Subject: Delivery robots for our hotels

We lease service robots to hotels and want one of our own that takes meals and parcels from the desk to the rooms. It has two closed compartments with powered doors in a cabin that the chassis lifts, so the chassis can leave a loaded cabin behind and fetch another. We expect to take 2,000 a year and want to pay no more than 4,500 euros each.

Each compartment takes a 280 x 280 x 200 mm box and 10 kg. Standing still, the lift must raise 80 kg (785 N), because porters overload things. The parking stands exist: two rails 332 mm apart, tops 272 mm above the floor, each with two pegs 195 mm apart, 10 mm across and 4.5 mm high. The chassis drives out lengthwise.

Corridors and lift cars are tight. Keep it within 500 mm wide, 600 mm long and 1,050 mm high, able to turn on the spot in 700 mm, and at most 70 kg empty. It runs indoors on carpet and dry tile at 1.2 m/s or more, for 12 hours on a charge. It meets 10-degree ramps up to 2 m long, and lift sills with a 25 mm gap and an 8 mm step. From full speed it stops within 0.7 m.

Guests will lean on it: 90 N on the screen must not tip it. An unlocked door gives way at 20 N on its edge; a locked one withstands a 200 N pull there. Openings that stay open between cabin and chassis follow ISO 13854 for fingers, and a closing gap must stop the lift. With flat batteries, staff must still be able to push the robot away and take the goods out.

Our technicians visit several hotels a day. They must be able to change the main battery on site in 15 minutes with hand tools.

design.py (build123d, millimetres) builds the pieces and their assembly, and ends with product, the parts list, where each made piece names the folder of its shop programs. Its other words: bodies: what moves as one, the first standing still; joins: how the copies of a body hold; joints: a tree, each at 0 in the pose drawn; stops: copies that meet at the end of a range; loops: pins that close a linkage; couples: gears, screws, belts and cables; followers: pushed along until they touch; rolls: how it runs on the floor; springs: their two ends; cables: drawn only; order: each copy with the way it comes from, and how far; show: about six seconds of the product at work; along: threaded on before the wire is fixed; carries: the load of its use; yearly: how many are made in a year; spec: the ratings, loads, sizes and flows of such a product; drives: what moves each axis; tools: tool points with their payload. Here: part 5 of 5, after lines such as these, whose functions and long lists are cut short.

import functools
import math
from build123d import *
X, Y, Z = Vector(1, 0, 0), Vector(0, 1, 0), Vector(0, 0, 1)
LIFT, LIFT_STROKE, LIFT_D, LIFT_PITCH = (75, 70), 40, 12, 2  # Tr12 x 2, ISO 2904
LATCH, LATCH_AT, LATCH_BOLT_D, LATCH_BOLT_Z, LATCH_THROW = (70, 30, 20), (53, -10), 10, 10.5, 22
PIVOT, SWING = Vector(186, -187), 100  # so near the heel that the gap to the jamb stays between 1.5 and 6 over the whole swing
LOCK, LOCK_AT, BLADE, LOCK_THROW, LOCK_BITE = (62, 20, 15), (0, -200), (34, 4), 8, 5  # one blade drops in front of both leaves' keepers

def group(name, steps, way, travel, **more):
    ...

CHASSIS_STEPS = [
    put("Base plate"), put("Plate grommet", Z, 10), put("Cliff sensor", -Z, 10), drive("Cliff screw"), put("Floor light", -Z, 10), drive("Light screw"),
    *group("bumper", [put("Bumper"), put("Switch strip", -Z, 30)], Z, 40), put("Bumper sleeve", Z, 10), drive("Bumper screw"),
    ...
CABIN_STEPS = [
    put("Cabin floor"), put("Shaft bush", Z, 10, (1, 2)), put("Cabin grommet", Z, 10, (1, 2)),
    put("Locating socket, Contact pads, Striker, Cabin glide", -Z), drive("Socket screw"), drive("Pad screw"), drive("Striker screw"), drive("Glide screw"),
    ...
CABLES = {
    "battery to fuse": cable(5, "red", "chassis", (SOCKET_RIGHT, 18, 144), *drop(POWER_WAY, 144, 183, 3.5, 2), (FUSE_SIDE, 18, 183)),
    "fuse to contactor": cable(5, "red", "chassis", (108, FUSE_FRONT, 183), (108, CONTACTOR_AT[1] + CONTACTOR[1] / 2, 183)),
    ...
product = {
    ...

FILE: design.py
    # Drive rail, 25.6 V, 12 A rated and 36 A peak: main battery, its blind-mate socket, 60 mm of lead to the 40 A fuse, 50 A contactor and wheel driver, on 6 mm2 wire.
    #   Each hub motor's cable brings its phases (18 A peak), encoder and thermistor to the driver, which slows it electrically and takes its orders by CAN.
    # Control rail, 25.6 V, 7.5 A: fuse, main switch, power board. From the board: navigation computer with its radio, lidar, docking camera and floor sensors (0.75 A),
    #   the driver's logic, fan, floor light, cabin latch (0.35 A) and, over a relay that closes only under a seated cabin and a self-resetting fuse, the cabin (2 A).
    #   Its 5 V feeds lift limits, cliff sensor and key.
    # Stop circuit: one break contact of the stop button feeds the contactor's coil, the dampers' valves and both wheel brakes (0.5 A each to lift, then pulsed to a quarter
    #   of the power), through a relay that the bumper strip holds; to back off, the strip can be bridged for 3.5 to 11 s. The pulled brake release keeps the contactor open.
    #   The other contact feeds the lift motor's bridge (2.1 A, 3.6 A peak) and, over a pole of its own to the cabin, two door motors (0.35 A, limited to 0.5 A)
    #   and two door locks (0.25 A). The pinch strip feeds a relay in the lift motor's lead, and shorts it when pressed; the lift can then only rise.
    # Cabin rail, 25.2 V, 3 A: cabin battery through the cabin switch, or contact pads; door board. From the board: the screen computer with touchscreen, depth camera,
    #   rear camera, speaker and antenna and, without a live chassis, the door motors and locks. Its 5 V feeds the door encoders and end sensors, range sensors and lamps.
    # Charging, 29 V, 8 A: dock contacts, 10 A fuse, charging poles of the battery's socket.
    # Ahead (+y) watch lidar, rear camera and two floor sensors, which find a stair 0.9 m off. Doors first it only creeps, at 0.3 m/s, on sonars, depth camera and cliff sensor;
    #   the bare chassis backs under a cabin on its docking camera.
    # The brake and door releases are Bowden cables, and need no current.
    "cables": list(CABLES.values()),
    "order": [*CHASSIS_STEPS, *group("cabin", CABIN_STEPS, Z, 100, aside={"Latch bolt-1": [LATCH_THROW, 0, 0]})],
    "show": [
        {"move": {"lift": LIFT_STROKE}, "seconds": 1}, {"move": {"roll": 400}, "seconds": 1.2}, {"move": {"upper lock": LOCK_THROW, "lower lock": LOCK_THROW}, "seconds": 0.2},
        {"move": {"upper doors": SWING}, "seconds": 0.8}, {"move": {"lower doors": SWING}, "seconds": 0.8}, {"light": True, "seconds": 0.4},
        {"move": {"upper doors": 0, "lower doors": 0}, "seconds": 0.8}, {"move": {"upper lock": 0, "lower lock": 0}, "seconds": 0.2}, {"move": {"roll": 0}, "seconds": 1},
        # The latch is drawn while the lift sinks, so it never pulls the cabin down; if the cabin hangs back, its seat contact opens and stops the lift.
        {"move": {"cabin latch": LATCH_THROW}, "seconds": 0.2}, {"move": {"lift": 0}, "seconds": 0.8}, {"move": {"cabin latch": 0}, "seconds": 0.2},
    ],
    "spec": {"size": [450, 535, None], "grams": 60000,
             "volts": 25.6, "run_hours": 12, "loads": [{"on": "Lift plate-1", "newtons": 785, "way": [0, 0, -1]}]},
}
